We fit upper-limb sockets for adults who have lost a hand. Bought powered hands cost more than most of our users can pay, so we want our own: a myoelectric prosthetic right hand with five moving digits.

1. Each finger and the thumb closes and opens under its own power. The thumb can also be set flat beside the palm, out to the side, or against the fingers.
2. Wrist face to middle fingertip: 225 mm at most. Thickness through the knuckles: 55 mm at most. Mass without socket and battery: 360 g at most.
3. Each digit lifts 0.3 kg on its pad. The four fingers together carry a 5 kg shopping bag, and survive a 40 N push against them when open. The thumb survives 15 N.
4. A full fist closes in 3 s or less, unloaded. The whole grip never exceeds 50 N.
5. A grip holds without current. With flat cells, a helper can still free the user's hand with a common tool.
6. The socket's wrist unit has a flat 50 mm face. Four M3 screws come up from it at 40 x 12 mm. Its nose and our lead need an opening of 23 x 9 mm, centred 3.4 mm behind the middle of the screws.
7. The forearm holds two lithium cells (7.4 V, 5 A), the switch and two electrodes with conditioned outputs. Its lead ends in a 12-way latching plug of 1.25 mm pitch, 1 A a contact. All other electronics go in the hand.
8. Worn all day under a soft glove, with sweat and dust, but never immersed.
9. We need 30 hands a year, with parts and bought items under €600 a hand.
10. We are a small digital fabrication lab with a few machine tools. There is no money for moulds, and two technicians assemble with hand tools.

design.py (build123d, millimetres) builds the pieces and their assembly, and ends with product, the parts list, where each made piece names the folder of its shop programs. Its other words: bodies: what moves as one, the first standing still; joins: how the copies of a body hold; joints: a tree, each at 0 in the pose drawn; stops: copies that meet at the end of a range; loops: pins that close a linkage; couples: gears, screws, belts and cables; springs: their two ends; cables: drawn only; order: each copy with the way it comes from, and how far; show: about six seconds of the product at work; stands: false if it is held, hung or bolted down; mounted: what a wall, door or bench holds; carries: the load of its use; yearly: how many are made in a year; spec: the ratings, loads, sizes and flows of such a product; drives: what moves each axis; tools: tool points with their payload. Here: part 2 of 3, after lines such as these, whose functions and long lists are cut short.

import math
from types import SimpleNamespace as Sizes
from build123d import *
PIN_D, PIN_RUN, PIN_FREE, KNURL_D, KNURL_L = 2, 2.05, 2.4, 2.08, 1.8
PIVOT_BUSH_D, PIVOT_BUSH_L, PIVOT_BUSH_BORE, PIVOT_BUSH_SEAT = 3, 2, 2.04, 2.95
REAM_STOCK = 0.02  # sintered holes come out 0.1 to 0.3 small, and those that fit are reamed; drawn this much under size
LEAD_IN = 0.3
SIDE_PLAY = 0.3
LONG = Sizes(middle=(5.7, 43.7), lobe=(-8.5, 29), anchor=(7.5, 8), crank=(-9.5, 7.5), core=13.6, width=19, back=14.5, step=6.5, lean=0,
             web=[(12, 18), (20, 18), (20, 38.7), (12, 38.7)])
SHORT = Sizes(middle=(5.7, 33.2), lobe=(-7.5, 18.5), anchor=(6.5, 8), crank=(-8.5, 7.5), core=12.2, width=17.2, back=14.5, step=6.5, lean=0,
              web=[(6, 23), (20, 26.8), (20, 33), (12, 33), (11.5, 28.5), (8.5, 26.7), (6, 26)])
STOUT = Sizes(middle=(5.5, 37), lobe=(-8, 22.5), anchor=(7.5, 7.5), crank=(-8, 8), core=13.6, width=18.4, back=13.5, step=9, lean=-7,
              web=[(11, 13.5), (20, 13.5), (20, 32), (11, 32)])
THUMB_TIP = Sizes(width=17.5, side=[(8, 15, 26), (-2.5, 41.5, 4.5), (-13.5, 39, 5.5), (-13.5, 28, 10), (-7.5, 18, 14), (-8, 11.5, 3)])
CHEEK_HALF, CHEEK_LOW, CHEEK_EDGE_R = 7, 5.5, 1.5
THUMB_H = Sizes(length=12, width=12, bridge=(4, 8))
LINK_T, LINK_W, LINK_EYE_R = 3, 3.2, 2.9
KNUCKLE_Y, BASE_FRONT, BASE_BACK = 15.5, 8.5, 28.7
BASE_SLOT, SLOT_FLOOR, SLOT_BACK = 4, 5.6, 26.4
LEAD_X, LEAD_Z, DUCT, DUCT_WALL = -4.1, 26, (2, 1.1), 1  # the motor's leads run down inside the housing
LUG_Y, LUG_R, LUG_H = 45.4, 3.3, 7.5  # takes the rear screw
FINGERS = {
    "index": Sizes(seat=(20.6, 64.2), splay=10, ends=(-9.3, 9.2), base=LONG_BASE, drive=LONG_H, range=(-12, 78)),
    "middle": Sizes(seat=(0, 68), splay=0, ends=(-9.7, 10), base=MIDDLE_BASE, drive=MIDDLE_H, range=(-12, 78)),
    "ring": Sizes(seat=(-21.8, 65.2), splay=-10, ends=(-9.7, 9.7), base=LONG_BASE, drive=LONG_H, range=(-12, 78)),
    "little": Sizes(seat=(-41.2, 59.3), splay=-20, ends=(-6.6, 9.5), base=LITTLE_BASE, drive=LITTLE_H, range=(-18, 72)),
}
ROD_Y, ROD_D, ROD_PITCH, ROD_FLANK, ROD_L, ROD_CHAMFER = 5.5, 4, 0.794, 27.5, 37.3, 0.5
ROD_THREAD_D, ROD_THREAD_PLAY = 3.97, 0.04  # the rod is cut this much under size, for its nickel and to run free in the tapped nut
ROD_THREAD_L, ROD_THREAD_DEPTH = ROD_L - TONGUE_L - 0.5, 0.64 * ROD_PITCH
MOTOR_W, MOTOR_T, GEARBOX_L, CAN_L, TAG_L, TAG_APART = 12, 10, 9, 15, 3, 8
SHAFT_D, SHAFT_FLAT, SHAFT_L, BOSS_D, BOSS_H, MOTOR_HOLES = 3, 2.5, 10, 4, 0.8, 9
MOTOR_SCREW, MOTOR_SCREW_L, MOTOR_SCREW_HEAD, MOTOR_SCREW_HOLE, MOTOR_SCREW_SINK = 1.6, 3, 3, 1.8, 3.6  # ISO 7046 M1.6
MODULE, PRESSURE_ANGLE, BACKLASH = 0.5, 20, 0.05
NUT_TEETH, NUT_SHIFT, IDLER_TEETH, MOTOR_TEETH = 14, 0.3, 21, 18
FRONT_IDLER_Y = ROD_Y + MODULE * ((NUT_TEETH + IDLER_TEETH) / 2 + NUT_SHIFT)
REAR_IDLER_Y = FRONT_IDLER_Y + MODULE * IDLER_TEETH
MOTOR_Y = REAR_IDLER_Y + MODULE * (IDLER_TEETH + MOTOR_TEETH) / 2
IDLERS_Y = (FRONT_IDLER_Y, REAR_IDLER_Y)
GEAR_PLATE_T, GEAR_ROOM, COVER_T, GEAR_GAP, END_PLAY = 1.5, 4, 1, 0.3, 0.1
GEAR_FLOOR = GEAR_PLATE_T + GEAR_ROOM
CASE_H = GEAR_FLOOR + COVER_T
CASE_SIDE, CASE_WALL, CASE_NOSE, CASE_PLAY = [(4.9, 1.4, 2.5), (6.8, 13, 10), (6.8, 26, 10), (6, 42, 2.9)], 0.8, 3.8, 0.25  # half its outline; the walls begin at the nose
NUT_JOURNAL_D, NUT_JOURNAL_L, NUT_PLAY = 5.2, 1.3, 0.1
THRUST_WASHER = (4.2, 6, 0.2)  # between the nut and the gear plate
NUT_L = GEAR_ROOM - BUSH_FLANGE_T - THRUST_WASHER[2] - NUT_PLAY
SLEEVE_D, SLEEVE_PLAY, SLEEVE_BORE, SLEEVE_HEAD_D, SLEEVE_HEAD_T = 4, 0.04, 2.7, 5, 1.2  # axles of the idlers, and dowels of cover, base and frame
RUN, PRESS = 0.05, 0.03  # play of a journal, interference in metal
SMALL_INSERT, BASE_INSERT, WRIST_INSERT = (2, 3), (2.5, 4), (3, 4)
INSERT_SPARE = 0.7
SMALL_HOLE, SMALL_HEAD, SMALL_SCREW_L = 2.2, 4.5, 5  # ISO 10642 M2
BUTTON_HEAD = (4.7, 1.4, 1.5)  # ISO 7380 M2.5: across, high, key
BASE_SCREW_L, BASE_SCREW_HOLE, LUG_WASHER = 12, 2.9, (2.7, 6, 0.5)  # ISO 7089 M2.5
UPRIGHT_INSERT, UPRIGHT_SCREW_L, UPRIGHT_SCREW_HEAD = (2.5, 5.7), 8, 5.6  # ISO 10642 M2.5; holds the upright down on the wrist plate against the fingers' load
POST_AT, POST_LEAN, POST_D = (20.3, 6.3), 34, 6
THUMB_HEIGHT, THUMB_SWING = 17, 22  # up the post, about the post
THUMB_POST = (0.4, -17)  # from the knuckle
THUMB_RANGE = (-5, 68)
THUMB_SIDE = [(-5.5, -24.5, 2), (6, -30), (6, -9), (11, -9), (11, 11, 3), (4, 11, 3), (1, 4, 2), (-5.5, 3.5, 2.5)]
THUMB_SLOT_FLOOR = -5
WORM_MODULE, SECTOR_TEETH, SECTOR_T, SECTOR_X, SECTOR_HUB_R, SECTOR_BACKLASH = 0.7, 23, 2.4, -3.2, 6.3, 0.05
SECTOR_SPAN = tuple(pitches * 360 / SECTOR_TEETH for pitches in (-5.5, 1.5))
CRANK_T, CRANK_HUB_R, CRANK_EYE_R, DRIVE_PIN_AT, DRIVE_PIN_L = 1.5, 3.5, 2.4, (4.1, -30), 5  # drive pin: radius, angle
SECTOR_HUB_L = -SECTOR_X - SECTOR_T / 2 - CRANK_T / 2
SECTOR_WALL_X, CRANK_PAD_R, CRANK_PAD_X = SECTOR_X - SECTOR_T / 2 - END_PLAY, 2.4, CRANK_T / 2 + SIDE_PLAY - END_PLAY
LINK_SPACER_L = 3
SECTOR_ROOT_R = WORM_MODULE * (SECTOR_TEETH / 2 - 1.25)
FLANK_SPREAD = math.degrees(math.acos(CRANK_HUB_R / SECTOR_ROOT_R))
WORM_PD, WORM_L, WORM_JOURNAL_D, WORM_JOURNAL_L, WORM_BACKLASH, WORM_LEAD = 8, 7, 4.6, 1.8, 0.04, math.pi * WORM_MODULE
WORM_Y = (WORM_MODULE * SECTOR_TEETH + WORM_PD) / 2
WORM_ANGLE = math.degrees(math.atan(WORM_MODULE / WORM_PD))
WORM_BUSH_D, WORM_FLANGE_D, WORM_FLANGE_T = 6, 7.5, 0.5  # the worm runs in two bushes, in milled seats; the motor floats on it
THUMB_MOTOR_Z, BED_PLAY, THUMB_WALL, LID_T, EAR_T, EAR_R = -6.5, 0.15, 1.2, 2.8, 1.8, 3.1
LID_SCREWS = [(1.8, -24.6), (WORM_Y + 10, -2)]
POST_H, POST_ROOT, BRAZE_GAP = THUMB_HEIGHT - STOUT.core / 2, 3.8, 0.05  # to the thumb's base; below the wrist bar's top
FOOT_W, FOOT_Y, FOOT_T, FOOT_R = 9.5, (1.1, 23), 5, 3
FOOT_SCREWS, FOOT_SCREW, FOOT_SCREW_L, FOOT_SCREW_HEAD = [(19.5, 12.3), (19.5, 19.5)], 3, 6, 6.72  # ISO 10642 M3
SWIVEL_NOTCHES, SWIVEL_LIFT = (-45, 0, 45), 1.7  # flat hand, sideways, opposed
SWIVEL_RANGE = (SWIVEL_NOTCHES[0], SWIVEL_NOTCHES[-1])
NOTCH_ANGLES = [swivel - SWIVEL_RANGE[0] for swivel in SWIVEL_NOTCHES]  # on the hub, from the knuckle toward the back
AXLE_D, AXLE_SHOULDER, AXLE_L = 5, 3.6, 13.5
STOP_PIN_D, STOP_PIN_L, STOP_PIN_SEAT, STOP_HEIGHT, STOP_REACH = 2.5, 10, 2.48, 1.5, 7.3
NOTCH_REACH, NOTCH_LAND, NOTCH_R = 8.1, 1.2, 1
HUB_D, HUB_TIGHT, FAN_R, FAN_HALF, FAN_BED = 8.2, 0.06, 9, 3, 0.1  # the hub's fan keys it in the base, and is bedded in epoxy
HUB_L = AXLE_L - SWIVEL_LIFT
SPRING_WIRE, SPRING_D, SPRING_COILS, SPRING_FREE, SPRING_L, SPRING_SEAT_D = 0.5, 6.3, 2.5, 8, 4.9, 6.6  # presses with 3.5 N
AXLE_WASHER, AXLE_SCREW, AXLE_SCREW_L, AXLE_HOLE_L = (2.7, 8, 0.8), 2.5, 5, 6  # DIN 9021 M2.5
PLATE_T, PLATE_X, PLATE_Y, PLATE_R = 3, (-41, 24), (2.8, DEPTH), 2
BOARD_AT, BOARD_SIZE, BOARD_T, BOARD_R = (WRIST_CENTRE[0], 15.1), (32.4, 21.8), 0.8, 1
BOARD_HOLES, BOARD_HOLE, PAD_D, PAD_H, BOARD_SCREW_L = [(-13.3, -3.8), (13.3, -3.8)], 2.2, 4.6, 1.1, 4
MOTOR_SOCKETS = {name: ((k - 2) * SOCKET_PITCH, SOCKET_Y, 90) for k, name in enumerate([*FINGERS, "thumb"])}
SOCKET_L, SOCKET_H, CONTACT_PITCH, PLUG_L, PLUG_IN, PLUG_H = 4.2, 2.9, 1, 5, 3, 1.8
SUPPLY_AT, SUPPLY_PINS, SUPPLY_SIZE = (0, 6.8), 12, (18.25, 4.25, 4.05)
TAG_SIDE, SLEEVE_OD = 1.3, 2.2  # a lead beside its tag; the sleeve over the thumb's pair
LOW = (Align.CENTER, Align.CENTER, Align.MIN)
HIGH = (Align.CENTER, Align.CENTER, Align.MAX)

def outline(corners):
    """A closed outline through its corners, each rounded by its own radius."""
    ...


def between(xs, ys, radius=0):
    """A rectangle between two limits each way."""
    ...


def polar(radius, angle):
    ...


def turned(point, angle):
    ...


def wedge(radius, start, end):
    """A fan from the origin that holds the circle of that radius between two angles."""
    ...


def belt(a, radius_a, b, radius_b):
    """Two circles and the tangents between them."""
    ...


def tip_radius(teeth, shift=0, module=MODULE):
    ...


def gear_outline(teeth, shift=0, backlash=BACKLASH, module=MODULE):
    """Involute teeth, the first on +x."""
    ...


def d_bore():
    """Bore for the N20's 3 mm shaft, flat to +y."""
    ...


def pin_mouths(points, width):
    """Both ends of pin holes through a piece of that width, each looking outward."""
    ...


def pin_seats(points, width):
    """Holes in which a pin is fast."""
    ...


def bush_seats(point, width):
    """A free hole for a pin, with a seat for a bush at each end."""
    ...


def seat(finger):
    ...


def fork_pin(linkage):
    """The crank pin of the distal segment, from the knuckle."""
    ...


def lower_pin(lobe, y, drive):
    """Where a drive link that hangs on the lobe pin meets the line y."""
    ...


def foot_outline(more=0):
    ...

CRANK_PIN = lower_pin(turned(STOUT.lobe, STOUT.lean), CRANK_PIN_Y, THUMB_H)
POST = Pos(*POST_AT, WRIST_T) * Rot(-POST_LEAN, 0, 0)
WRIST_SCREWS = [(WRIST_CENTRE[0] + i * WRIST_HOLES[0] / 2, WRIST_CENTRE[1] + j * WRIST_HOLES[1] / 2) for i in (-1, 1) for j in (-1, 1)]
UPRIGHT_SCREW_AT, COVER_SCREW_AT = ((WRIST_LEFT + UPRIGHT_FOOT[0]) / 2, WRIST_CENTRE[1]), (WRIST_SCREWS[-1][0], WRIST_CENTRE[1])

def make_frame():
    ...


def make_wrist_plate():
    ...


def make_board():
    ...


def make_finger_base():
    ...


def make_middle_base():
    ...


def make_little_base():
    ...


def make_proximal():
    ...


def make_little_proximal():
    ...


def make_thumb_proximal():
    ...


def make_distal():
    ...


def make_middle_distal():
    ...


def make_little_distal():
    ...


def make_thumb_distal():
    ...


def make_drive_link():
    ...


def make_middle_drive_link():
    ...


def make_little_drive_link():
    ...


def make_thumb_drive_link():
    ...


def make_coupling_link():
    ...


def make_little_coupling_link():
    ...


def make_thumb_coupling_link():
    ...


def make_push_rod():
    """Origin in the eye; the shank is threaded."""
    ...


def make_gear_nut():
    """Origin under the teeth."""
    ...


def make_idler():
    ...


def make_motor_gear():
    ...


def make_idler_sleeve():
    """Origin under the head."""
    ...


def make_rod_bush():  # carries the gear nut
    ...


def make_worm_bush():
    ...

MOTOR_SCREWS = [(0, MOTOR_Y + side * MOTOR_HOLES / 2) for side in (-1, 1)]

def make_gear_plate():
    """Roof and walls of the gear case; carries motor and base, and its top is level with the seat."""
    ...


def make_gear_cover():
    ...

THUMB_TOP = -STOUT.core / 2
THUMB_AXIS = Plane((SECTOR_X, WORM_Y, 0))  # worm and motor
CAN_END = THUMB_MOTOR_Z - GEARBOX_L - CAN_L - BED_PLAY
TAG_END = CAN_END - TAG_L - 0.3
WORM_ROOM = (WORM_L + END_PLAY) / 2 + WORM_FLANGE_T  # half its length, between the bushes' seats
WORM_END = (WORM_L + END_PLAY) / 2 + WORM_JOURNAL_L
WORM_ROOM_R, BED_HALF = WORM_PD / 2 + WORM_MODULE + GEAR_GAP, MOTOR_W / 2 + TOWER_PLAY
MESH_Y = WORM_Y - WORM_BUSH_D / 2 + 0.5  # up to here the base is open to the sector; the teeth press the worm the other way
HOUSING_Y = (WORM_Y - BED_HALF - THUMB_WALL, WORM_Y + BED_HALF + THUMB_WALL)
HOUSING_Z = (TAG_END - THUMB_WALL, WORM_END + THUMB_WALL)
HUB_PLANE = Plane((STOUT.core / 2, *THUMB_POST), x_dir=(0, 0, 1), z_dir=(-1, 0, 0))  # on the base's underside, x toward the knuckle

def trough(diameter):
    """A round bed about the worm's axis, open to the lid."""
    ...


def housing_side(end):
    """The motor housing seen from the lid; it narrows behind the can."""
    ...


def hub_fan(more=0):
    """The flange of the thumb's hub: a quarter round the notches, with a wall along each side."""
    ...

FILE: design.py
def make_thumb_base():
    half, floor = STOUT.core / 2, SECTOR_X + MOTOR_T / 2 + BED_PLAY
    with BuildPart() as housing:
        with BuildSketch(Plane.XY.offset(HOUSING_Z[0])):
            add(outline([(THUMB_TOP, HOUSING_Y[0]), (floor + THUMB_WALL, HOUSING_Y[0], 2), (floor + THUMB_WALL, HOUSING_Y[1], 2), (THUMB_TOP, HOUSING_Y[1])]))
        extrude(amount=HOUSING_Z[1] - HOUSING_Z[0])
        with BuildSketch(Plane.YZ):
            add(housing_side(HOUSING_Z[1]))
        extrude(amount=half, both=True, mode=Mode.INTERSECT)
        # The heel is coned so that it swings clear of the wrist bar
        lean, drop = math.tan(math.radians(POST_LEAN)), SIDE_PLAY - THUMB_HEIGHT
        with BuildSketch(Plane((0, *THUMB_POST), x_dir=(0, 1, 0), z_dir=(0, 0, 1))):
            add(outline([(15, 15 * lean + drop), (24, 24 * lean + drop), (30, 24 * lean + drop), (30, -THUMB_HEIGHT), (15, -THUMB_HEIGHT)]))
        revolve(axis=Axis(HUB_PLANE.origin, HUB_PLANE.z_dir), revolution_arc=120, mode=Mode.SUBTRACT)
    with BuildPart() as base:
        with BuildSketch(Plane.YZ):
            add(outline(THUMB_SIDE))
        extrude(amount=half, both=True)
        add(housing.part)
        with BuildSketch(Plane.YZ.offset(floor)):  # boss round the hub's fan
            with Locations(THUMB_POST):
                Circle(FAN_R + 2)
            add(between((THUMB_POST[0], WORM_Y), HOUSING_Z), mode=Mode.INTERSECT)
        extrude(amount=half - floor)
        with BuildSketch(Plane.YZ.offset(THUMB_TOP)):
            add(belt(LID_SCREWS[1], EAR_R, (HOUSING_Y[1] - 1, LID_SCREWS[1][1]), EAR_R))
        extrude(amount=SMALL_INSERT[1] + 2)
        # Slot for crank and coupling link, and the sector's room beside it
        with BuildSketch(Plane.YZ):
            add(outline([(-10, THUMB_SLOT_FLOOR), (SECTOR_HUB_R + 0.5, THUMB_SLOT_FLOOR), (SECTOR_HUB_R + 0.5, 4), (12, HOUSING_Z[1] + 0.2), (12, 15), (-10, 15)]))
            Circle(SECTOR_HUB_R + 0.5)
            add(between((0, MESH_Y), (REAM_STOCK / 2 - WORM_ROOM, STOUT.anchor[1])))
            with Locations(STOUT.anchor):
                Circle(LINK_EYE_R + SIDE_PLAY)
            add(between((-10, -CRANK_HUB_R), (-10, THUMB_SLOT_FLOOR)), mode=Mode.SUBTRACT)
        extrude(amount=BASE_SLOT / 2, both=True, mode=Mode.SUBTRACT)
        sweep_r = tip_radius(SECTOR_TEETH, 0, WORM_MODULE) + GEAR_GAP
        with BuildSketch(Plane.YZ.offset(SECTOR_WALL_X)):
            Circle(sweep_r)
            add(outline([(-10, 0), (MESH_Y, 0), (MESH_Y, HOUSING_Z[1]), (WORM_Y, HOUSING_Z[1] + 1), (WORM_Y, 15), (-10, 15)]))
            add(between((-10, -CRANK_HUB_R - GEAR_GAP), (-10, 15)), mode=Mode.SUBTRACT)
        extrude(amount=SECTOR_T + SECTOR_HUB_L + END_PLAY, mode=Mode.SUBTRACT)
        # Pad behind the crank, coned to lead it in
        with Locations(Plane.YZ.offset(CRANK_PAD_X)):
            Cone(CRANK_PAD_R, CRANK_HUB_R, BASE_SLOT / 2 - CRANK_PAD_X, align=LOW)
        # Bed for the motor
        with BuildSketch(THUMB_AXIS.offset(THUMB_MOTOR_Z + BED_PLAY)):
            add(between((-12, floor - SECTOR_X), (-BED_HALF, BED_HALF)))
        extrude(amount=-GEARBOX_L - 3 * BED_PLAY, mode=Mode.SUBTRACT)
        with BuildSketch(THUMB_AXIS.offset(THUMB_MOTOR_Z)):
            add(trough(2 * BED_HALF))
            add(between((floor - SECTOR_X, 12), (-12, 12)), mode=Mode.SUBTRACT)
        extrude(amount=CAN_END - THUMB_MOTOR_Z, mode=Mode.SUBTRACT)
        with BuildSketch(THUMB_AXIS.offset(CAN_END)):
            add(between((-12, 2.7), (-TAG_APART / 2 - 1, TAG_APART / 2 + 1), 1.5))
        extrude(amount=TAG_END - CAN_END, mode=Mode.SUBTRACT)
        with BuildSketch(THUMB_AXIS.offset(THUMB_MOTOR_Z - LEAD_Z)):
            add(between((-12, SLEEVE_OD / 2), (0, MOTOR_W)))
        extrude(amount=SLEEVE_OD / 2, both=True, mode=Mode.SUBTRACT)  # grips the sleeve of the leads
        # The worm's room and the seats of its bushes, which are milled from the knuckle's bore
        with BuildSketch(THUMB_AXIS):
            add(between((-12, WORM_ROOM_R), (-WORM_ROOM_R, WORM_ROOM_R)))
        extrude(amount=WORM_ROOM - REAM_STOCK / 2, both=True, mode=Mode.SUBTRACT)
        with BuildSketch(THUMB_AXIS.offset(THUMB_MOTOR_Z)):
            add(trough(WORM_BUSH_D - REAM_STOCK))
        extrude(amount=WORM_END + WORM_BUSH_D / 2 - THUMB_MOTOR_Z, mode=Mode.SUBTRACT)
        # Seat of the hub
        extrude(HUB_PLANE * hub_fan(FAN_BED), AXLE_SHOULDER, dir=HUB_PLANE.z_dir, mode=Mode.SUBTRACT)
        with Locations(HUB_PLANE):
            Cylinder((HUB_D - REAM_STOCK) / 2, STOUT.core, align=LOW, mode=Mode.SUBTRACT)
        add([bush_seats((0, 0), STOUT.core), pin_seats([STOUT.anchor], STOUT.core)], mode=Mode.SUBTRACT)
        with BuildSketch(Plane.YZ.offset(THUMB_TOP)):
            with Locations(*LID_SCREWS):
                Circle((SMALL_INSERT[0] + 1) / 2)
        extrude(amount=SMALL_INSERT[1] + INSERT_SPARE, mode=Mode.SUBTRACT)
    return base.part


def make_thumb_lid():
    """Covers motor and worm, and holds the worm's bushes down in their seats."""
    roof = SECTOR_X - MOTOR_T / 2 - BED_PLAY
    with BuildPart() as lid:
        with BuildSketch(Plane.YZ.offset(THUMB_TOP)):
            add(housing_side(WORM_END))
            add(belt((0, 0), CHEEK_HALF + 0.8, turned((0, STOUT.step), STOUT.lean), CHEEK_HALF + 0.8), mode=Mode.SUBTRACT)
            with Locations(THUMB_POST):
                Circle(HUB_D / 2 + SIDE_PLAY, mode=Mode.SUBTRACT)
        extrude(amount=-LID_T)
        chamfer(lid.faces().sort_by(Axis.X)[0].edges(), 0.6)
        with BuildSketch(Plane.YZ.offset(THUMB_TOP)):
            for y, z in LID_SCREWS:
                add(belt((y, z), EAR_R, (WORM_Y, z), EAR_R))
        extrude(amount=-EAR_T)
        with BuildSketch(Plane.YZ.offset(THUMB_TOP)):
            add(between((WORM_Y - BED_HALF, WORM_Y + BED_HALF), (CAN_END, THUMB_MOTOR_Z + BED_PLAY)))
            add(between((WORM_Y - 4.5, WORM_Y + 3.5), (-WORM_ROOM - END_PLAY, WORM_ROOM + END_PLAY)))
        extrude(amount=roof - THUMB_TOP, mode=Mode.SUBTRACT)
        with BuildSketch(Plane.YZ.offset(THUMB_TOP)):
            for side in (-1, 1):
                add(between((WORM_Y - WORM_JOURNAL_D / 2, WORM_Y + WORM_JOURNAL_D / 2), (side * (WORM_ROOM + END_PLAY), side * WORM_END)))
        extrude(amount=SECTOR_X - WORM_BUSH_D / 2 - THUMB_TOP)
        with Locations(*(Plane((THUMB_TOP - EAR_T, y, z), z_dir=(-1, 0, 0)).location for y, z in LID_SCREWS)):
            CounterSinkHole(SMALL_HOLE / 2, SMALL_HEAD / 2, counter_sink_angle=90)
    return lid.part


def make_thumb_foot():
    with BuildPart() as foot:
        extrude(foot_outline(), FOOT_T)
        with Locations(POST * Pos(0, 0, -POST_ROOT)):
            Cylinder((POST_D + BRAZE_GAP) / 2, POST_H, align=LOW, mode=Mode.SUBTRACT)
        with Locations(*FOOT_SCREWS):
            Hole(FOOT_SCREW / 2)  # M3
    return foot.part


def make_thumb_axle():
    """The post and its journal. Origin level with the base's underside; x along the stop pin."""
    with BuildPart() as axle:
        with Locations((0, 0, AXLE_SHOULDER)):
            Cylinder(POST_D / 2, AXLE_SHOULDER + POST_H + POST_ROOT, align=HIGH)
            Cylinder((AXLE_D - RUN) / 2, AXLE_L - AXLE_SHOULDER, align=LOW)
        rims = axle.edges().filter_by(GeomType.CIRCLE).sort_by(Axis.Z)
        chamfer([rims[0], rims[-1]], LEAD_IN)
        with Locations((0, 0, AXLE_L)):
            Hole(AXLE_SCREW / 2, AXLE_HOLE_L)  # M2.5
        with Locations(Plane((POST_D / 2, 0, STOP_HEIGHT), z_dir=(1, 0, 0)).location):
            Hole(STOP_PIN_SEAT / 2)
    return axle.part


def hub_notch():
    return between((0, NOTCH_REACH), (-(STOP_PIN_D + RUN) / 2, (STOP_PIN_D + RUN) / 2), NOTCH_R)


def make_thumb_hub():
    """Origin on its underside. The lifted hub swings on the pin between the two outer notches, whose flanks are the stops."""
    with BuildPart() as hub:
        Cylinder((HUB_D + HUB_TIGHT) / 2, HUB_L, align=LOW)
        chamfer(hub.edges().filter_by(GeomType.CIRCLE).sort_by(Axis.Z)[-1], LEAD_IN)
        extrude(hub_fan(), AXLE_SHOULDER, dir=(0, 0, 1))
        with Locations(Rot(180, 0, 0)):
            CounterBoreHole(AXLE_D / 2, (POST_D + RUN) / 2, AXLE_SHOULDER)
        with Locations((0, 0, HUB_L)):
            Hole(SPRING_SEAT_D / 2, SPRING_L - SWIVEL_LIFT)
        with BuildSketch():
            add(wedge(FAN_R, NOTCH_ANGLES[0], NOTCH_ANGLES[-1]))
            Circle(NOTCH_REACH, mode=Mode.INTERSECT)
        extrude(amount=NOTCH_LAND, mode=Mode.SUBTRACT)
        with BuildSketch():
            for angle in NOTCH_ANGLES:
                add(Rot(0, 0, angle) * hub_notch())
        extrude(amount=STOP_HEIGHT + STOP_PIN_D / 2 + END_PLAY, mode=Mode.SUBTRACT)
    return hub.part


def make_swivel_spring():  # a coil spring
    return make_ring(SPRING_D - 2 * SPRING_WIRE, SPRING_D, SPRING_L)


def make_worm():
    """One start, right-handed. Origin in the middle of the thread."""
    tip, root = WORM_PD / 2 + WORM_MODULE, WORM_PD / 2 - 1.25 * WORM_MODULE
    gap = lambda r: WORM_LEAD / 4 + WORM_BACKLASH / 2 + (r - WORM_PD / 2) * math.tan(math.radians(PRESSURE_ANGLE))
    with BuildPart() as groove:
        with BuildSketch(Plane.XZ):
            add(outline([(root, -gap(root)), (tip + 0.1, -gap(tip + 0.1)), (tip + 0.1, gap(tip + 0.1)), (root, gap(root))]))
        sweep(path=Edge.make_helix(WORM_LEAD, WORM_LEAD, WORM_PD / 2), is_frenet=True)
    with BuildPart() as worm:
        Cylinder(tip, WORM_L, rotation=(0, 0, 90))
        for turn in range(-3, 3):
            with Locations((0, 0, turn * WORM_LEAD)):
                add(groove.part, mode=Mode.SUBTRACT)
        Cylinder(WORM_JOURNAL_D / 2, WORM_L + 2 * WORM_JOURNAL_L)
        extrude(d_bore(), WORM_L, both=True, mode=Mode.SUBTRACT)
    return worm.part


def make_worm_sector():
    """Origin in the middle of the teeth; x toward the worm."""
    twist = math.degrees(SECTOR_T / 2 * math.tan(math.radians(WORM_ANGLE)) / (WORM_MODULE * SECTOR_TEETH / 2))
    teeth = gear_outline(SECTOR_TEETH, 0, SECTOR_BACKLASH, WORM_MODULE).face()
    with BuildPart() as sector:
        loft([Pos(0, 0, side * SECTOR_T / 2) * Rot(0, 0, side * twist) * teeth for side in (-1, 1)], ruled=True)
        with Locations((0, 0, SECTOR_T / 2)):
            Cylinder(SECTOR_HUB_R, SECTOR_HUB_L, align=LOW)
        extrude(sector_fan(), SECTOR_T, both=True, mode=Mode.INTERSECT)
        Hole(PIN_RUN / 2)
        with Locations(polar(*DRIVE_PIN_AT)):
            Hole(PIN_D / 2)
    return sector.part


def sector_fan():
    """What is left of the wheel: the hub, and flanks that run from it to the ends of the teeth."""
    start, end = SECTOR_SPAN
    flank = lambda angle, side: (polar(CRANK_HUB_R, angle + side * FLANK_SPREAD), polar(SECTOR_ROOT_R, angle), polar(2 * SECTOR_ROOT_R, angle))
    (a, b, c), (f, e, d) = flank(start, -1), flank(end, 1)
    with BuildSketch() as sketch:
        with BuildLine():
            Polyline(a, b, c, polar(2.5 * SECTOR_ROOT_R, (start + end) / 2), d, e, f)
            ThreePointArc(f, polar(CRANK_HUB_R, (start + end) / 2 + 180), a)
        make_face()
    return sketch.sketch


def make_thumb_crank():
    """Lies flat; from the sector's drive pin over the knuckle to the drive link."""
    with BuildPart() as crank:
        with BuildSketch():
            add(belt((0, 0), CRANK_HUB_R, CRANK_PIN, CRANK_EYE_R))
            add(belt((0, 0), CRANK_HUB_R, polar(*DRIVE_PIN_AT), CRANK_EYE_R))
            with Locations((0, 0), CRANK_PIN):
                Circle(PIN_RUN / 2, mode=Mode.SUBTRACT)
            with Locations(polar(*DRIVE_PIN_AT)):
                Circle(PIN_D / 2, mode=Mode.SUBTRACT)
        extrude(amount=CRANK_T)
    return crank.part




def make_motor():
    """N20 gearmotor; its face lies on z = 0 and its shaft points up."""
    end = -GEARBOX_L - CAN_L
    with BuildPart() as motor:
        Box(MOTOR_W, MOTOR_T, 1.5, align=HIGH)
        with Locations((0, 0, 1 - GEARBOX_L)):
            Box(MOTOR_W, MOTOR_T, 1, align=HIGH)
        with Locations((MOTOR_W / 2 - 1.1, 1.1 - MOTOR_T / 2, -0.5), (1.1 - MOTOR_W / 2, MOTOR_T / 2 - 1.1, -0.5)):
            Cylinder(1, GEARBOX_L - 1, align=HIGH)  # posts
        with Locations((-1.8, -1.8, 0.8 - GEARBOX_L)):
            Cylinder(2.9, 3.2, align=LOW)  # middle gears
        Cylinder(BOSS_D / 2, BOSS_H, align=LOW)
        Cylinder(SHAFT_D / 2 + 0.03, 4, mode=Mode.SUBTRACT)
        with GridLocations(MOTOR_HOLES, 1, 2, 1):
            Cylinder(MOTOR_SCREW / 2, 4, mode=Mode.SUBTRACT)
        with BuildSketch(Plane.XY.offset(-GEARBOX_L)):
            Circle(MOTOR_W / 2)
            Rectangle(MOTOR_W + 1, MOTOR_T, mode=Mode.INTERSECT)
        extrude(amount=-CAN_L)
        with Locations((0, 0, end)):
            Cylinder(2.5, 1, align=HIGH)  # rear bearing
            with GridLocations(TAG_APART, 1, 2, 1):
                Box(0.4, 1.8, TAG_L, align=HIGH)
    return motor.part


def make_motor_shaft():
    with BuildPart() as shaft:
        with Locations((0, 0, -4.5)):
            Cylinder(SHAFT_D / 2, SHAFT_L + 4.5, align=LOW)
            Cylinder(3.3, 2.8, align=LOW)  # last gear
        with Locations((0, SHAFT_FLAT - SHAFT_D / 2, BOSS_H + 0.2)):
            Box(SHAFT_D, SHAFT_D, SHAFT_L, align=(Align.CENTER, Align.MIN, Align.MIN), mode=Mode.SUBTRACT)
    return shaft.part


def make_pin(length):
    """Centred on the origin, the knurled end up."""
    with BuildPart() as pin:
        Cylinder(PIN_D / 2, length)
        with Locations((0, 0, length / 2)):
            Cylinder(KNURL_D / 2, KNURL_L, align=HIGH)
        rims = pin.edges().filter_by(GeomType.CIRCLE).sort_by(Axis.Z)
        chamfer([rims[0], rims[-1]], 0.2)
    return pin.part


def make_ring(bore, outside, thickness):
    with BuildPart() as ring:
        Cylinder(outside / 2, thickness, align=LOW)
        Hole(bore / 2)
    return ring.part


def make_insert(thread, length):
    with BuildPart() as insert:
        Cylinder((thread + 1) / 2, length, align=HIGH)
        Hole(thread / 2)
    return insert.part


def make_countersunk_screw(thread, length, head, key, sink=None):
    """Its head may be turned down from the cone that fills the countersink."""
    sink = sink or head
    with BuildPart() as screw:
        Cone(thread / 2, sink / 2, (sink - thread) / 2, align=HIGH)
        Cylinder(head / 2, length, align=HIGH, mode=Mode.INTERSECT)
        Cylinder(thread / 2, length, align=HIGH)
        with BuildSketch():
            RegularPolygon(key / 2, 6, major_radius=False)
        extrude(amount=-0.4 * thread, mode=Mode.SUBTRACT)
    return screw.part


def make_domed_screw(thread, length, head, height, key):
    with BuildPart() as screw:
        Cylinder(head / 2, height, align=LOW)
        fillet(screw.edges().sort_by(Axis.Z)[-1], 0.8 * height)
        Cylinder(thread / 2, length, align=HIGH)
        with BuildSketch(Plane.XY.offset(height)):
            RegularPolygon(key / 2, 6, major_radius=False)
        extrude(amount=-0.7 * height, mode=Mode.SUBTRACT)
    return screw.part


def make_dowel(diameter, length):
    with BuildPart() as dowel:
        Cylinder(diameter / 2, length, align=LOW)
        chamfer(dowel.edges().filter_by(GeomType.CIRCLE), 0.2)
    return dowel.part


def make_supply_socket():
    """JST GH top-entry header, with the catch for its plug's latch; its mouth is up."""
    width, depth, height = SUPPLY_SIZE
    with BuildPart() as socket:
        Box(width, depth, height, align=LOW)
        with Locations((0, 0.4, height)):
            Box(width - 1.8, depth - 1.8, height - 1, align=HIGH, mode=Mode.SUBTRACT)
        with Locations((0, -depth / 2, height)):
            Box(width / 2, 1.2, height - 1, align=HIGH, mode=Mode.SUBTRACT)
            Box(width / 4, 1.2, 0.8, align=HIGH)
    return socket.part


def make_socket(pins):
    """JST SH side-entry header; its mouth faces +x."""
    with BuildPart() as socket:
        Box(SOCKET_L, pins * CONTACT_PITCH + 2, SOCKET_H, align=LOW)
        with Locations((SOCKET_L / 2, 0, SOCKET_H / 2)):
            Box(2 * PLUG_IN, pins * CONTACT_PITCH + 1, PLUG_H, mode=Mode.SUBTRACT)
    return socket.part


def make_plug(pins):
    """JST SH housing, as it sits in its header."""
    with BuildPart() as plug:
        with Locations((SOCKET_L / 2 - PLUG_IN + PLUG_L / 2, 0, SOCKET_H / 2)):
            Box(PLUG_L, pins * CONTACT_PITCH + 1 + PRESS, PLUG_H + PRESS)
        with Locations((SOCKET_L / 2 - PLUG_IN + PLUG_L - 0.5, 0, SOCKET_H / 2)):
            Box(1, pins * CONTACT_PITCH + 2.6, SOCKET_H - 0.4)
    return plug.part


# Places

HAND = Pos(0, 0, PLATE_T)
FLIP = Rot(180, 0, 0)
FLAT = Plane.YZ.location  # lays a flat piece into a digit's plane
BOARD = HAND * Pos(*BOARD_AT, PAD_H)


def along(start, end):
    """At start, with z toward end."""
    return Pos(0, *start) * Rot(math.degrees(math.atan2(start[0] - end[0], end[1] - start[1])), 0, 0)


def link_place(base, linkage):
    return base * along(linkage.anchor, fork_pin(linkage)) * Pos(-LINK_T / 2, 0, 0) * FLAT * Rot(0, 0, 90)


def across(place, point=(0, 0)):
    """A pin through a digit."""
    return place * Pos(0, *point) * Rot(0, 90, 0)


def pivot_bushes(digit):
    """Two each in the base, the distal segment and the drive link."""
    return [place * mouth * FLIP for place, z, width in ((digit.knuckle, 0, digit.linkage.core), (digit.distal, 0, digit.linkage.core), (digit.drive, digit.block.length, digit.block.width))
            for mouth in pin_mouths([(0, z)], width)]


def finger_places(finger):
    linkage, on = finger.base.linkage, HAND * seat(finger)
    knuckle = on * Pos(0, KNUCKLE_Y, finger.base.knuckle)
    eye = lower_pin(linkage.lobe, ROD_Y - KNUCKLE_Y, finger.drive)
    motor = on * Pos(0, MOTOR_Y, 0) * Rot(0, 0, 90) * FLIP
    return Sizes(seat=on, linkage=linkage, knuckle=knuckle, proximal=knuckle, distal=knuckle * Pos(0, *linkage.middle), link=link_place(knuckle, linkage),
                 block=finger.drive, rod=knuckle * Pos(0, *eye), drive=knuckle * along(eye, linkage.lobe), motor=motor, shaft=motor * Rot(0, 0, 180 / MOTOR_TEETH))


def thumb_places():
    swung = HAND * POST * Rot(0, 0, -THUMB_SWING)
    knuckle = swung * Pos(0, 0, THUMB_HEIGHT) * Rot(0, 90, 0) * Pos(0, -THUMB_POST[0], -THUMB_POST[1])
    leaning, worm = knuckle * Rot(STOUT.lean, 0, 0), knuckle * THUMB_AXIS.location * Rot(0, 0, -90)
    motor, hub = worm * Pos(0, 0, THUMB_MOTOR_Z), swung * Pos(0, 0, POST_H)
    return Sizes(hub=hub, axle=hub * Rot(0, 0, -SWIVEL_RANGE[0]), linkage=STOUT, knuckle=knuckle, proximal=leaning, distal=leaning * Pos(0, *STOUT.middle), link=link_place(knuckle, STOUT),
                 block=THUMB_H, drive=knuckle * along(CRANK_PIN, turned(STOUT.lobe, STOUT.lean)), worm=worm, motor=motor, shaft=motor)


PLACES = {name: finger_places(finger) for name, finger in FINGERS.items()}
INDEX, MIDDLE, RING, LITTLE = FOUR = list(PLACES.values())
THUMB = PLACES["thumb"] = thumb_places()
FIVE = list(PLACES.values())
WIDE = [INDEX, MIDDLE, RING, THUMB]
PIN_LENGTHS = {"Cheek pin": 19, "Little cheek pin": 17, "Thumb cheek pin": 18, "Anchor pin": 12, "Fork pin": 8, "Eye pin": 12, "Little eye pin": 10}
SLEEVE_PLACES = [Pos(0, FRONT_IDLER_Y, -CASE_H) * FLIP, Pos(0, REAR_IDLER_Y, 0)]
BASE_SCREW_PLACES = [*(at * Pos(0, 0, SLEEVE_HEAD_T) for at in SLEEVE_PLACES), Pos(0, LUG_Y, LUG_H + LUG_WASHER[2])]
BASE_INSERT_PLACES = [Pos(0, FRONT_IDLER_Y, 0) * FLIP, Pos(0, REAR_IDLER_Y, -CASE_H), Pos(0, LUG_Y, 0)]
LID_PLACES = [THUMB.knuckle * Plane((THUMB_TOP, y, z), z_dir=(-1, 0, 0)).location for y, z in LID_SCREWS]
SOCKET_PLACES = [BOARD * Pos(x, y, BOARD_T) * Rot(0, 0, way) for x, y, way in (MOTOR_SOCKETS[name] for name in PLACES)]

if __name__ == "__main__":
    base, segment, tip, drive, link = make_finger_base(), make_proximal(), make_distal(), make_drive_link(), make_coupling_link()
    rod, nut, idler, motor_gear, sleeve, bush = make_push_rod(), make_gear_nut(), make_idler(), make_motor_gear(), make_idler_sleeve(), make_rod_bush()
    gear_plate, gear_cover, worm_bush, motor, shaft = make_gear_plate(), make_gear_cover(), make_worm_bush(), make_motor(), make_motor_shaft()
    pin = {name: make_pin(length) for name, length in PIN_LENGTHS.items()}
    base_insert, small_insert, wrist_insert = make_insert(*BASE_INSERT), make_insert(*SMALL_INSERT), make_insert(*WRIST_INSERT)
    thrust_washer, lug_washer = make_ring(*THRUST_WASHER), make_ring(*LUG_WASHER)
    motor_screw = make_countersunk_screw(MOTOR_SCREW, MOTOR_SCREW_L, MOTOR_SCREW_HEAD, 0.9, MOTOR_SCREW_SINK)
    small_screw, foot_screw = make_countersunk_screw(SMALL_INSERT[0], SMALL_SCREW_L, SMALL_HEAD, 1.3), make_countersunk_screw(FOOT_SCREW, FOOT_SCREW_L, FOOT_SCREW_HEAD, 2)
    base_screw, board_screw = make_domed_screw(BASE_INSERT[0], BASE_SCREW_L, *BUTTON_HEAD), make_domed_screw(SMALL_INSERT[0], BOARD_SCREW_L, 4, 1.6, 1.3)
    socket, plug, pivot_bush = make_socket(2), make_plug(2), make_ring(PIVOT_BUSH_BORE, PIVOT_BUSH_D + 0.01, PIVOT_BUSH_L)
    assembly = Compound(children=[
        HAND * make_frame(),  # Frame-1
        HAND * make_wrist_plate(),  # Wrist plate-1
        BOARD * make_board(),  # Board-1
        *[d.seat * base for d in (INDEX, RING)],  # Finger base
        MIDDLE.seat * make_middle_base(),  # Middle base-1
        LITTLE.seat * make_little_base(),  # Little base-1
        THUMB.knuckle * make_thumb_base(),  # Thumb base-1
        THUMB.knuckle * make_thumb_lid(),  # Thumb lid-1
        *[d.proximal * segment for d in (INDEX, MIDDLE, RING)],  # Proximal
        LITTLE.proximal * make_little_proximal(),  # Little proximal-1
        THUMB.proximal * make_thumb_proximal(),  # Thumb proximal-1
        *[d.distal * tip for d in (INDEX, RING)],  # Distal
        MIDDLE.distal * make_middle_distal(),  # Middle distal-1
        LITTLE.distal * make_little_distal(),  # Little distal-1
        THUMB.distal * make_thumb_distal(),  # Thumb distal-1
        *[d.drive * drive for d in (INDEX, RING)],  # Drive link
        MIDDLE.drive * make_middle_drive_link(),  # Middle drive link-1
        LITTLE.drive * make_little_drive_link(),  # Little drive link-1
        THUMB.drive * make_thumb_drive_link(),  # Thumb drive link-1
        *[d.link * link for d in (INDEX, MIDDLE, RING)],  # Coupling link
        LITTLE.link * make_little_coupling_link(),  # Little coupling link-1
        THUMB.link * make_thumb_coupling_link(),  # Thumb coupling link-1
        *[d.rod * rod for d in FOUR],  # Push rod
        *[d.seat * gear_plate for d in FOUR],  # Gear plate
        *[d.seat * Pos(0, 0, -CASE_H) * gear_cover for d in FOUR],  # Gear cover
        *[d.seat * Pos(0, ROD_Y, -GEAR_PLATE_T - THRUST_WASHER[2] - NUT_L) * Rot(0, 0, 90) * nut for d in FOUR],  # Gear nut
        *[d.seat * Pos(0, ROD_Y, -GEAR_PLATE_T) * FLIP * thrust_washer for d in FOUR],  # Thrust washer
        *[d.seat * Pos(0, ROD_Y, -GEAR_FLOOR) * bush for d in FOUR],  # Rod bush
        *[d.seat * at * sleeve for d in FOUR for at in SLEEVE_PLACES],  # Idler sleeve
        *[d.seat * Pos(0, y, END_PLAY - GEAR_FLOOR) * Rot(0, 0, 90) * idler for d in FOUR for y in IDLERS_Y],  # Idler
        *[d.shaft * Pos(0, 0, GEAR_PLATE_T + END_PLAY) * motor_gear for d in FOUR],  # Motor gear
        *[d.motor * motor for d in FOUR],  # Motor
        *[d.shaft * shaft for d in FOUR],  # Motor shaft
        THUMB.motor * motor,  # Thumb motor-1
        THUMB.shaft * shaft,  # Thumb motor shaft-1
        THUMB.worm * make_worm(),  # Worm-1
        *[THUMB.worm * Rot(turn, 0, 0) * Pos(0, 0, -WORM_ROOM) * worm_bush for turn in (0, 180)],  # Worm bush
        THUMB.knuckle * Pos(SECTOR_X, 0, 0) * FLAT * make_worm_sector(),  # Worm sector-1
        THUMB.knuckle * Pos(-CRANK_T / 2, 0, 0) * FLAT * make_thumb_crank(),  # Thumb crank-1
        THUMB.knuckle * Pos(CRANK_T / 2 - DRIVE_PIN_L, *polar(*DRIVE_PIN_AT)) * FLAT * make_ring(1.2, PIN_D + PRESS, DRIVE_PIN_L),  # Sector pin-1
        THUMB.knuckle * Pos(SECTOR_WALL_X, *STOUT.anchor) * FLAT * make_ring(PIVOT_BUSH_BORE, PIVOT_BUSH_D, LINK_SPACER_L),  # Link spacer-1
        HAND * make_thumb_foot(),  # Thumb foot-1
        THUMB.axle * make_thumb_axle(),  # Thumb axle-1
        THUMB.hub * make_thumb_hub(),  # Thumb hub-1
        THUMB.axle * Pos(STOP_REACH - STOP_PIN_L, 0, STOP_HEIGHT) * FLAT * make_dowel(STOP_PIN_D, STOP_PIN_L),  # Stop pin-1
        THUMB.axle * Pos(0, 0, AXLE_L - SPRING_L) * make_swivel_spring(),  # Swivel spring-1
        THUMB.axle * Pos(0, 0, AXLE_L) * make_ring(*AXLE_WASHER),  # Axle washer-1
        THUMB.axle * Pos(0, 0, AXLE_L + AXLE_WASHER[2]) * make_domed_screw(AXLE_SCREW, AXLE_SCREW_L, *BUTTON_HEAD),  # Axle screw-1
        *[across(d.proximal, at) * pin["Cheek pin"] for d in (INDEX, MIDDLE, RING) for at in ((0, 0), LONG.middle, LONG.lobe)],  # Cheek pin
        *[across(LITTLE.proximal, at) * pin["Little cheek pin"] for at in ((0, 0), SHORT.middle, SHORT.lobe)],  # Little cheek pin
        *[across(THUMB.proximal, at) * pin["Thumb cheek pin"] for at in ((0, 0), STOUT.middle, STOUT.lobe)],  # Thumb cheek pin
        *[across(d.knuckle, d.linkage.anchor) * pin["Anchor pin"] for d in FIVE],  # Anchor pin
        *[across(d.distal, d.linkage.crank) * pin["Fork pin"] for d in FIVE],  # Fork pin
        *[across(d.drive) * pin["Eye pin"] for d in WIDE],  # Eye pin
        across(LITTLE.drive) * pin["Little eye pin"],  # Little eye pin-1
        *[at * pivot_bush for d in FIVE for at in pivot_bushes(d)],  # Pivot bush
        *[d.seat * Pos(x, y, -GEAR_PLATE_T) * FLIP * motor_screw for d in FOUR for x, y in MOTOR_SCREWS],  # Motor screw
        *[d.seat * at * base_insert for d in FOUR for at in BASE_INSERT_PLACES],  # Base insert
        *[d.seat * at * base_screw for d in FOUR for at in BASE_SCREW_PLACES],  # Base screw
        *[d.seat * Pos(0, LUG_Y, LUG_H) * lug_washer for d in FOUR],  # Lug washer
        *[HAND * Pos(x, y, 0) * FLIP * wrist_insert for x, y in WRIST_SCREWS],  # Wrist insert
        HAND * Pos(*UPRIGHT_SCREW_AT, 0) * FLIP * make_insert(*UPRIGHT_INSERT),  # Upright insert-1
        Pos(*UPRIGHT_SCREW_AT, 0) * FLIP * make_countersunk_screw(UPRIGHT_INSERT[0], UPRIGHT_SCREW_L, UPRIGHT_SCREW_HEAD, 1.5),  # Upright screw-1
        *[at * small_insert for at in [*LID_PLACES, HAND * Pos(*COVER_SCREW_AT, 0) * FLIP]],  # Cover insert

        *[at * small_screw for at in [*(p * Pos(0, 0, EAR_T) for p in LID_PLACES), Pos(*COVER_SCREW_AT, 0) * FLIP]],  # Cover screw
        *[Pos(x, y, 0) * FLIP * foot_screw for x, y in FOOT_SCREWS],  # Foot screw
        *[BOARD * Pos(x, y, BOARD_T) * board_screw for x, y in BOARD_HOLES],  # Board screw
        *[at * socket for at in SOCKET_PLACES],  # Motor socket
        *[at * plug for at in SOCKET_PLACES],  # Motor plug
        BOARD * Pos(*SUPPLY_AT, 0) * FLIP * make_supply_socket(),  # Supply socket-1
    ])

BLACK, GREY, ANODISED = "#1b1b1d plastic", "#929294 plastic", "#1b1b1d anodised aluminium"
STAINLESS = {"material": "stainless steel A2", "finish": "stainless steel"}
GEARMOTORS = {name: f"micro metal gear motor N20, high power, {ratio}:1, 3 to 9 V, 0.48 A rated; at 6 V {rpm} rpm free, {stall} N m stalled"
              for name, ratio, rpm, stall in (("Motor", 75, 425, 0.16), ("Thumb motor", 100, 320, 0.21))}


def made(name, material, finish, **more):
    return name, {"folder": name.lower().replace(" ", "_"), "material": material, "finish": finish, **more}


def thread(male, d, pitch, start, end):
    return {"male": male, "d": d, "pitch": pitch, "from": list(start), "to": list(end)}


PIECES = dict([
    *(made(name, "PA12", BLACK) for name in ("Frame", "Finger base", "Middle base", "Little base", "Thumb base", "Thumb lid", "Proximal", "Little proximal", "Thumb proximal",
                                             "Distal", "Middle distal", "Little distal", "Thumb distal")),
    *(made(name, "PA12", GREY) for name in ("Drive link", "Middle drive link", "Little drive link", "Thumb drive link")),
    *(made(name, "phosphor bronze", "#c8806a bronze") for name in ("Coupling link", "Little coupling link", "Thumb coupling link")),
    made("Wrist plate", "aluminium 6061-T6", ANODISED),
    made("Gear plate", "aluminium 6061-T6", ANODISED),
    made("Gear cover", "aluminium 5052-H32", "aluminium"),
    made("Board", "FR4", "green"),
    made("Push rod", "alloy steel 42CrMo4", "#9a9a9a nickel", threads=[thread(True, ROD_THREAD_D, ROD_PITCH, (0, 0, -ROD_L), (0, 0, ROD_THREAD_L - ROD_L))]),
    made("Gear nut", "brass C360", "brass", threads=[thread(False, ROD_THREAD_D, ROD_PITCH, (0, 0, -NUT_JOURNAL_L), (0, 0, NUT_L))]),
    made("Motor gear", "aluminium 7075-T6", "aluminium"),
    made("Idler", "acetal (POM)", "white plastic"),
    made("Idler sleeve", "stainless steel 303", "stainless steel"),
    made("Rod bush", "phosphor bronze", "bronze"),
    made("Worm", "phosphor bronze", "bronze"),
    made("Worm bush", "acetal (POM)", "white plastic"),
    made("Worm sector", "alloy steel 42CrMo4", "blackened steel"),  # this, the axle and the rods from bar that is sold quenched and tempered
    made("Thumb crank", "structural steel S355", "blackened steel"),
    made("Thumb foot", "structural steel S355", "blackened steel"),
    made("Thumb axle", "alloy steel 42CrMo4", "blackened steel"),
    made("Thumb hub", "aluminium 7075-T6", ANODISED),
    made("Swivel spring", "stainless steel 304", "stainless steel"),
]) | {
    **{name: {"bought": sold, "material": "steel", "finish": "zinc steel", "grams": 8.5, "threads": [thread(False, MOTOR_SCREW, 0.35, (x, 0, 0), (x, 0, -1.5)) for x in (-MOTOR_HOLES / 2, MOTOR_HOLES / 2)]}
       for name, sold in GEARMOTORS.items()},
    **{f"{name} shaft": {"bought": sold, "material": "steel", "finish": "steel", "grams": 1.5} for name, sold in GEARMOTORS.items()},
    **{name: {"bought": f"knurled hinge pin {PIN_D} x {length}, hardened and ground, straight knurl at one end", "material": "stainless steel 420", "finish": "stainless steel", "grams": round(0.025 * length, 2)}
       for name, length in PIN_LENGTHS.items()},
    "Pivot bush": {"bought": "plain bush 2 x 3 x 2, sintered bronze, oiled", "material": "sintered bronze", "finish": "bronze", "grams": 0.05},
    "Link spacer": {"bought": f"plain bush {PIN_D} x {PIVOT_BUSH_D} x {LINK_SPACER_L}, sintered bronze, oiled", "material": "sintered bronze", "finish": "bronze", "grams": 0.08},
    "Sector pin": {"bought": f"slotted spring pin ISO 8752 {PIN_D} x {DRIVE_PIN_L}, heavy duty, 2.82 kN", "material": "spring steel", "finish": "phosphated, dark grey", "grams": 0.08},
    "Stop pin": {"bought": f"hardened dowel pin {STOP_PIN_D} m6 x {STOP_PIN_L}, steel, ISO 8734", "material": "bearing steel 100Cr6", "finish": "steel", "grams": 0.38},
    "Thrust washer": {"bought": "thrust washer 4.2 x 6 x 0.2, filled PTFE", "material": "PTFE", "finish": "dark grey plastic", "grams": 0.01},
    # All screws go in with medium threadlocker
    "Motor screw": {"bought": "countersunk screw ISO 7046 M1.6 x 3", **STAINLESS, "threads": [thread(True, MOTOR_SCREW, 0.35, (0, 0, (MOTOR_SCREW - MOTOR_SCREW_SINK) / 2), (0, 0, -MOTOR_SCREW_L))]},
    "Base screw": {"bought": "ISO7380 M2.5x12", "finish": "blackened steel"},
    "Axle screw": {"bought": "ISO7380 M2.5x5", **STAINLESS},
    "Foot screw": {"bought": "ISO10642 M3x6", "finish": "zinc steel"},
    "Upright screw": {"bought": "ISO10642 M2.5x8", **STAINLESS},
    "Cover screw": {"bought": "ISO10642 M2x5", **STAINLESS},
    "Board screw": {"bought": "ISO7045 M2x4", **STAINLESS},
    "Base insert": {"bought": "INSERT M2.5x4"},
    "Wrist insert": {"bought": "INSERT M3x4"},
    "Upright insert": {"bought": "INSERT M2.5x5.7"},
    "Cover insert": {"bought": "INSERT M2x3"},
    "Lug washer": {"bought": "ISO7089 M2.5", "finish": "blackened steel"},
    "Axle washer": {"bought": "large washer DIN 9021 M2.5, 8 x 0.8", **STAINLESS, "grams": 0.28},
    "Motor socket": {"bought": "connector header JST SH SM02B-SRSS-TB, 2 pins, 1 A", "material": "PA6", "finish": "white plastic", "grams": 0.05},
    "Motor plug": {"bought": "connector plug JST SH SHR-02V-S-B, 2 pins, 1 A", "material": "PA6", "finish": "white plastic", "grams": 0.03},
    "Supply socket": {"bought": "latching connector header JST GH BM12B-GHS-TBT, 12 pins, 1 A each", "material": "PA6", "finish": "white plastic", "grams": 0.35},
}


def point(place, x=0, y=0, z=0):
    return list((place * Pos(x, y, z)).position)


def way(place, x=0, y=0, z=0):
    return list((Vector(point(place, x, y, z)) - place.position).normalized())


def copies(piece, k, each=1):
    """The copies of a piece that belong to the k-th digit that has it."""
    return [f"{piece}-{k * each + i + 1}" for i in range(each)]


def digit_copies(base, segment, tip, drive, link, cheek_pins, eye_pin, k):
    return Sizes(base=base, proximal=segment, distal=tip, drive=drive, link=link, cheek_pins=cheek_pins, eye_pin=eye_pin, anchor_pin=f"Anchor pin-{k + 1}", fork_pin=f"Fork pin-{k + 1}",
                 bushes={part: copies("Pivot bush", 3 * k + i, 2) for i, part in enumerate((base, tip, drive))})


COPIES = {
    "index": digit_copies("Finger base-1", "Proximal-1", "Distal-1", "Drive link-1", "Coupling link-1", copies("Cheek pin", 0, 3), "Eye pin-1", 0),
    "middle": digit_copies("Middle base-1", "Proximal-2", "Middle distal-1", "Middle drive link-1", "Coupling link-2", copies("Cheek pin", 1, 3), "Eye pin-2", 1),
    "ring": digit_copies("Finger base-2", "Proximal-3", "Distal-2", "Drive link-2", "Coupling link-3", copies("Cheek pin", 2, 3), "Eye pin-3", 2),
    "little": digit_copies("Little base-1", "Little proximal-1", "Little distal-1", "Little drive link-1", "Little coupling link-1", copies("Little cheek pin", 0, 3), "Little eye pin-1", 3),
    "thumb": digit_copies("Thumb base-1", "Thumb proximal-1", "Thumb distal-1", "Thumb drive link-1", "Thumb coupling link-1", copies("Thumb cheek pin", 0, 3), "Eye pin-4", 4),
}
BODIES, JOINTS, LOOPS, COUPLES, JOINS, DRIVES, TOOLS = {"frame": ["Frame-1"]}, [], [], [], [], [], []


def hinge(name, on, moves, place, axis, **more):
    JOINTS.append({"name": name, "type": "hinge", "on": on, "moves": moves, "at": point(place), "axis": way(place, *axis), **more})


def put(names, place, direction, travel):
    return {"put": [names] if isinstance(names, str) else names, "from": way(place, *direction), "travel": travel}


SIDE, BACK, FRONT, UP, DOWN, ABOVE = (1, 0, 0), (0, 1, 0), (0, -1, 0), (0, 0, 1), (0, 0, -1), (-1, 0, 0)


def bushed(name, part):
    """The step that presses a piece's two bushes in, aside."""
    left, right = COPIES[name].bushes[part]
    JOINS.extend([bush, part, "press"] for bush in (left, right))
    return {"group": f"bushed {part}", "steps": [{"put": [part]}, put(left, PLACES[name].knuckle, ABOVE, 8), put(right, PLACES[name].knuckle, SIDE, 8)]}


def digit(name, on, span, tip):
    """Bodies, joints and pins that all five digits have; gives the steps that join them to their base, with the pins driven in from one side."""
    c, d = COPIES[name], PLACES[name]
    BODIES.update({f"{name} proximal": [c.proximal, *c.cheek_pins], f"{name} distal": [c.distal, c.fork_pin, *c.bushes[c.distal]], f"{name} link": [c.link],
                   f"{name} drive link": [c.drive, c.eye_pin, *c.bushes[c.drive]]})
    hinge(f"{name} knuckle", on, f"{name} proximal", d.knuckle, SIDE, range=list(span))
    hinge(f"{name} middle joint", f"{name} proximal", f"{name} distal", d.distal, SIDE)
    hinge(f"{name} anchor", on, f"{name} link", d.knuckle * Pos(0, *d.linkage.anchor), SIDE)
    hinge(f"{name} lobe", f"{name} proximal", f"{name} drive link", d.proximal * Pos(0, *d.linkage.lobe), SIDE)
    LOOPS.append({"between": [f"{name} link", f"{name} distal"], "at": point(d.distal, 0, *d.linkage.crank), "axis": way(d.knuckle, *SIDE)})
    JOINS.extend([pin, part, "press"] for pin, part in [*((p, c.proximal) for p in c.cheek_pins), (c.anchor_pin, c.base), (c.fork_pin, c.distal), (c.eye_pin, c.drive)])
    TOOLS.append({"on": c.distal, "at": point(d.distal, 0, *tip.side[3][:2]), "payload_kg": 0.3})
    return [put(c.link, d.knuckle, UP, 20), put(c.anchor_pin, d.knuckle, SIDE, 15), put(c.proximal, d.knuckle, UP, 60), put(c.cheek_pins[0], d.knuckle, SIDE, 20),
            bushed(name, c.distal), put(f"@bushed {c.distal}", d.proximal, UP, 25), put([c.cheek_pins[1], c.fork_pin], d.knuckle, SIDE, 20),
            bushed(name, c.drive), put(f"@bushed {c.drive}", d.knuckle, FRONT, 20), put([c.cheek_pins[2], c.eye_pin], d.knuckle, SIDE, 20)]


# The motors on the cells' 7.4 V: free rpm; N mm at a quarter of the stall torque, and at the current limit
FINGER_MOTOR, THUMB_MOTOR = Sizes(rpm=525, rated=39, limit=77), Sizes(rpm=395, rated=52, limit=102)
# Gear cases, rods' threads and shoes, worm and swivel are packed with a PTFE grease for plastics (NLGI 2)
GEAR_EFFICIENCY, GREASE_FRICTION, PTFE_FRICTION = 0.8, 0.1, 0.05


def screw_arm(diameter, lead, flank, washer, friction):
    """N mm that a greased screw and its thrust washer take for each N."""
    slope = math.atan(lead / math.pi / diameter) + math.atan(GREASE_FRICTION / math.cos(math.radians(flank)))
    return diameter / 2 * math.tan(slope) + friction * (washer[0] + washer[1]) / 4


def rod_height(finger, angle):
    """Of the rod's eye above the seat."""
    return finger.base.knuckle + lower_pin(turned(finger.base.linkage.lobe, angle), ROD_Y - KNUCKLE_Y, finger.drive)[1]


def knuckle_torque(finger, motor, angle):
    """N m from the motor's N mm, less the friction of gears, thread, washer, and the shoe that takes the drive link's side pull."""
    thrust = motor * GEAR_EFFICIENCY * NUT_TEETH / MOTOR_TEETH / screw_arm(ROD_THREAD_D - ROD_THREAD_DEPTH, ROD_PITCH, ROD_FLANK, THRUST_WASHER, PTFE_FRICTION)
    lever = (rod_height(finger, angle - 0.5) - rod_height(finger, angle + 0.5)) / math.radians(1)
    aside = math.tan(math.asin(abs(turned(finger.base.linkage.lobe, angle)[0] + KNUCKLE_Y - ROD_Y) / finger.drive.length))
    return round(thrust * lever / (1 + GREASE_FRICTION * aside) / 1000, 2)


def finger(name, k, tip):
    """Motor gear, two idlers, gear nut, push rod, drive link, knuckle; gives the steps that build the drive aside, screw it on from above and pin the finger to it."""
    c, d = COPIES[name], PLACES[name]
    rod, nut, washer, wheel, plate, cover, bush, case, shaft, lug_washer = (
        f"{piece}-{k + 1}" for piece in ("Push rod", "Gear nut", "Thrust washer", "Motor gear", "Gear plate", "Gear cover", "Rod bush", "Motor", "Motor shaft", "Lug washer"))
    idlers, sleeves, inserts, screws = copies("Idler", k, 2), copies("Idler sleeve", k, 2), copies("Base insert", k, 3), copies("Base screw", k, 3)
    linkage = digit(name, "frame", FINGERS[name].range, tip)
    BODIES.update({f"{name} rod": [rod], f"{name} nut": [nut], f"{name} front idler": [idlers[0]], f"{name} rear idler": [idlers[1]], f"{name} rotor": [shaft, wheel]})
    JOINTS.append({"name": f"{name} rod", "type": "slide", "on": "frame", "moves": f"{name} rod", "at": point(d.seat, 0, ROD_Y, -GEAR_FLOOR / 2), "axis": way(d.seat, *UP)})
    LOOPS.append({"between": [f"{name} drive link", f"{name} rod"], "at": point(d.rod), "axis": way(d.seat, *SIDE)})
    for part, y in (("nut", ROD_Y), ("front idler", FRONT_IDLER_Y), ("rear idler", REAR_IDLER_Y), ("rotor", MOTOR_Y)):
        hinge(f"{name} {part}", "frame", f"{name} {part}", d.seat * Pos(0, y, -GEAR_PLATE_T - GEAR_ROOM / 2), UP)
    for follower, driver, ratio, pair in (("nut", "rod", -360 / ROD_PITCH, [nut, rod]), ("front idler", "nut", -NUT_TEETH / IDLER_TEETH, [idlers[0], nut]),
                                          ("rear idler", "front idler", -1, idlers[::-1]), ("rotor", "rear idler", -IDLER_TEETH / MOTOR_TEETH, [wheel, idlers[1]])):
        COUPLES.append({"follows": f"{name} {follower}", "drive": f"{name} {driver}", "ratio": ratio, "between": pair})
    JOINS.extend([a, b, "press"] for a, b in [(bush, cover), (inserts[0], c.base), *((i, "Frame-1") for i in inserts[1:])])
    # The lever changes along the stroke: rated and peak are the least anywhere
    sizes, (low, high) = FINGERS[name], FINGERS[name].range
    seconds = (rod_height(sizes, low) - rod_height(sizes, high)) / (FINGER_MOTOR.rpm / 60 * MOTOR_TEETH / NUT_TEETH * ROD_PITCH)
    rated, peak = (min(knuckle_torque(sizes, motor, angle) for angle in range(low, high + 1)) for motor in (FINGER_MOTOR.rated, FINGER_MOTOR.limit))
    DRIVES.append({"joint": f"{name} knuckle", "by": [case, shaft], "rated": rated, "peak": peak, "speed": round((high - low) / seconds), "brake": False})
    base = bushed(name, c.base)
    base["steps"].append(put(inserts[0], d.seat, DOWN, 8))
    module = [{"put": [plate]}, put([case, shaft], d.seat, UP, 15), put(copies("Motor screw", k, 2), d.seat, DOWN, 10), put(sleeves[1], d.seat, UP, 35),
              *(put(part, d.seat, DOWN, 12) for part in (wheel, washer, nut, *idlers)),
              {"group": f"{name} cover", "steps": [{"put": [cover]}, put(bush, d.seat, UP, 5)]}, put(f"@{name} cover", d.seat, DOWN, 8), put(sleeves[0], d.seat, DOWN, 12),
              base, put(f"@bushed {c.base}", d.seat, UP, 32), put(screws[0], d.seat, DOWN, 18), put(rod, d.seat, UP, 45)]
    return [put(inserts[1:], d.seat, UP, 14), {"group": name, "steps": module}, put(f"@{name}", d.seat, UP, 22), put(lug_washer, d.seat, UP, 35), put(screws[1:], d.seat, UP, 45), *linkage]


def thumb():
    """Worm, sector, crank and drive link turn the knuckle as one, on a base that is swivelled by hand; gives the steps that build and fit it."""
    c, d, case, shaft = COPIES["thumb"], THUMB, "Thumb motor-1", "Thumb motor shaft-1"
    inserts, screws, bushes = copies("Cover insert", 0, 2), copies("Cover screw", 0, 2), copies("Worm bush", 0, 2)
    BODIES["thumb base"] = [c.base, c.anchor_pin, "Link spacer-1", "Thumb hub-1", "Thumb lid-1", case, *c.bushes[c.base], *bushes, *inserts, *screws]
    BODIES["thumb crank"] = ["Thumb crank-1", "Worm sector-1", "Sector pin-1"]
    BODIES["thumb rotor"] = [shaft, "Worm-1"]
    JOINTS.append({"name": "thumb swivel", "type": "turn-slide", "on": "frame", "moves": "thumb base", "at": point(d.hub, 0, 0, AXLE_SHOULDER), "axis": way(d.hub, *DOWN),
                   "range": {"slide": [-SWIVEL_LIFT, 0], "turn": list(SWIVEL_RANGE)}, "after": {"thumb swivel.slide": -SWIVEL_LIFT}, "holds_by": ["Thumb hub-1", "Stop pin-1"]})
    linkage = digit("thumb", "thumb base", THUMB_RANGE, THUMB_TIP)
    hinge("thumb crank", "thumb base", "thumb crank", d.knuckle, SIDE)
    hinge("thumb rotor", "thumb base", "thumb rotor", d.worm, UP)
    LOOPS.append({"between": ["thumb drive link", "thumb crank"], "at": point(d.drive), "axis": way(d.knuckle, *SIDE)})
    COUPLES.append({"follows": "thumb rotor", "drive": "thumb crank", "ratio": -SECTOR_TEETH, "between": ["Worm-1", "Worm sector-1"]})
    JOINS.append(["Thumb axle-1", "Thumb foot-1", "braze"])
    JOINS.extend([a, b, "press"] for a, b in [("Thumb hub-1", c.base), ("Stop pin-1", "Thumb axle-1"), ("Sector pin-1", "Thumb crank-1"), ("Sector pin-1", "Worm sector-1"), *((i, c.base) for i in inserts)])
    gain = WORM_MODULE * SECTOR_TEETH / 2 / screw_arm(WORM_PD, WORM_LEAD, PRESSURE_ANGLE, (WORM_JOURNAL_D, WORM_FLANGE_D), GREASE_FRICTION) / 1000
    DRIVES.append({"joint": "thumb knuckle", "by": [case, shaft], "rated": round(THUMB_MOTOR.rated * gain, 2), "peak": round(THUMB_MOTOR.limit * gain, 2), "speed": round(6 * THUMB_MOTOR.rpm / SECTOR_TEETH), "brake": False})
    sector = [{"put": ["Worm sector-1"]}, put("Sector pin-1", d.knuckle, SIDE, 8), put("Thumb crank-1", d.knuckle, SIDE, 8)]
    worm = [{"put": ["Worm-1"]}, put(bushes[0], d.knuckle, DOWN, 5), put(bushes[1], d.knuckle, UP, 5), put([case, shaft], d.knuckle, DOWN, 12)]
    module = [*bushed("thumb", c.base)["steps"], put(inserts, d.knuckle, ABOVE, 8), put("Thumb hub-1", d.knuckle, SIDE, 15), {"group": "sector", "steps": sector}, put("@sector", d.knuckle, UP, 25),
              {"group": "worm drive", "steps": worm}, put("@worm drive", d.knuckle, ABOVE, 15), put("Thumb lid-1", d.knuckle, ABOVE, 8), put(screws, d.knuckle, ABOVE, 8),
              put("Link spacer-1", d.knuckle, UP, 10), *linkage]
    post = {"put": ["@post"], "path": [[0, 0, -FOOT_T - CASE_PLAY], list(Vector(way(d.hub, *DOWN)) * (POST_H + AXLE_L + 4))]}
    return [{"group": "post", "steps": [{"put": ["Thumb foot-1"]}, put("Thumb axle-1", d.axle, UP, 10)]}, post, put("Stop pin-1", d.axle, SIDE, 12),
            {"group": "thumb", "steps": module}, put("@thumb", d.axle, UP, 15), *(put(part, d.axle, UP, 8) for part in ("Swivel spring-1", "Axle washer-1", "Axle screw-1"))]
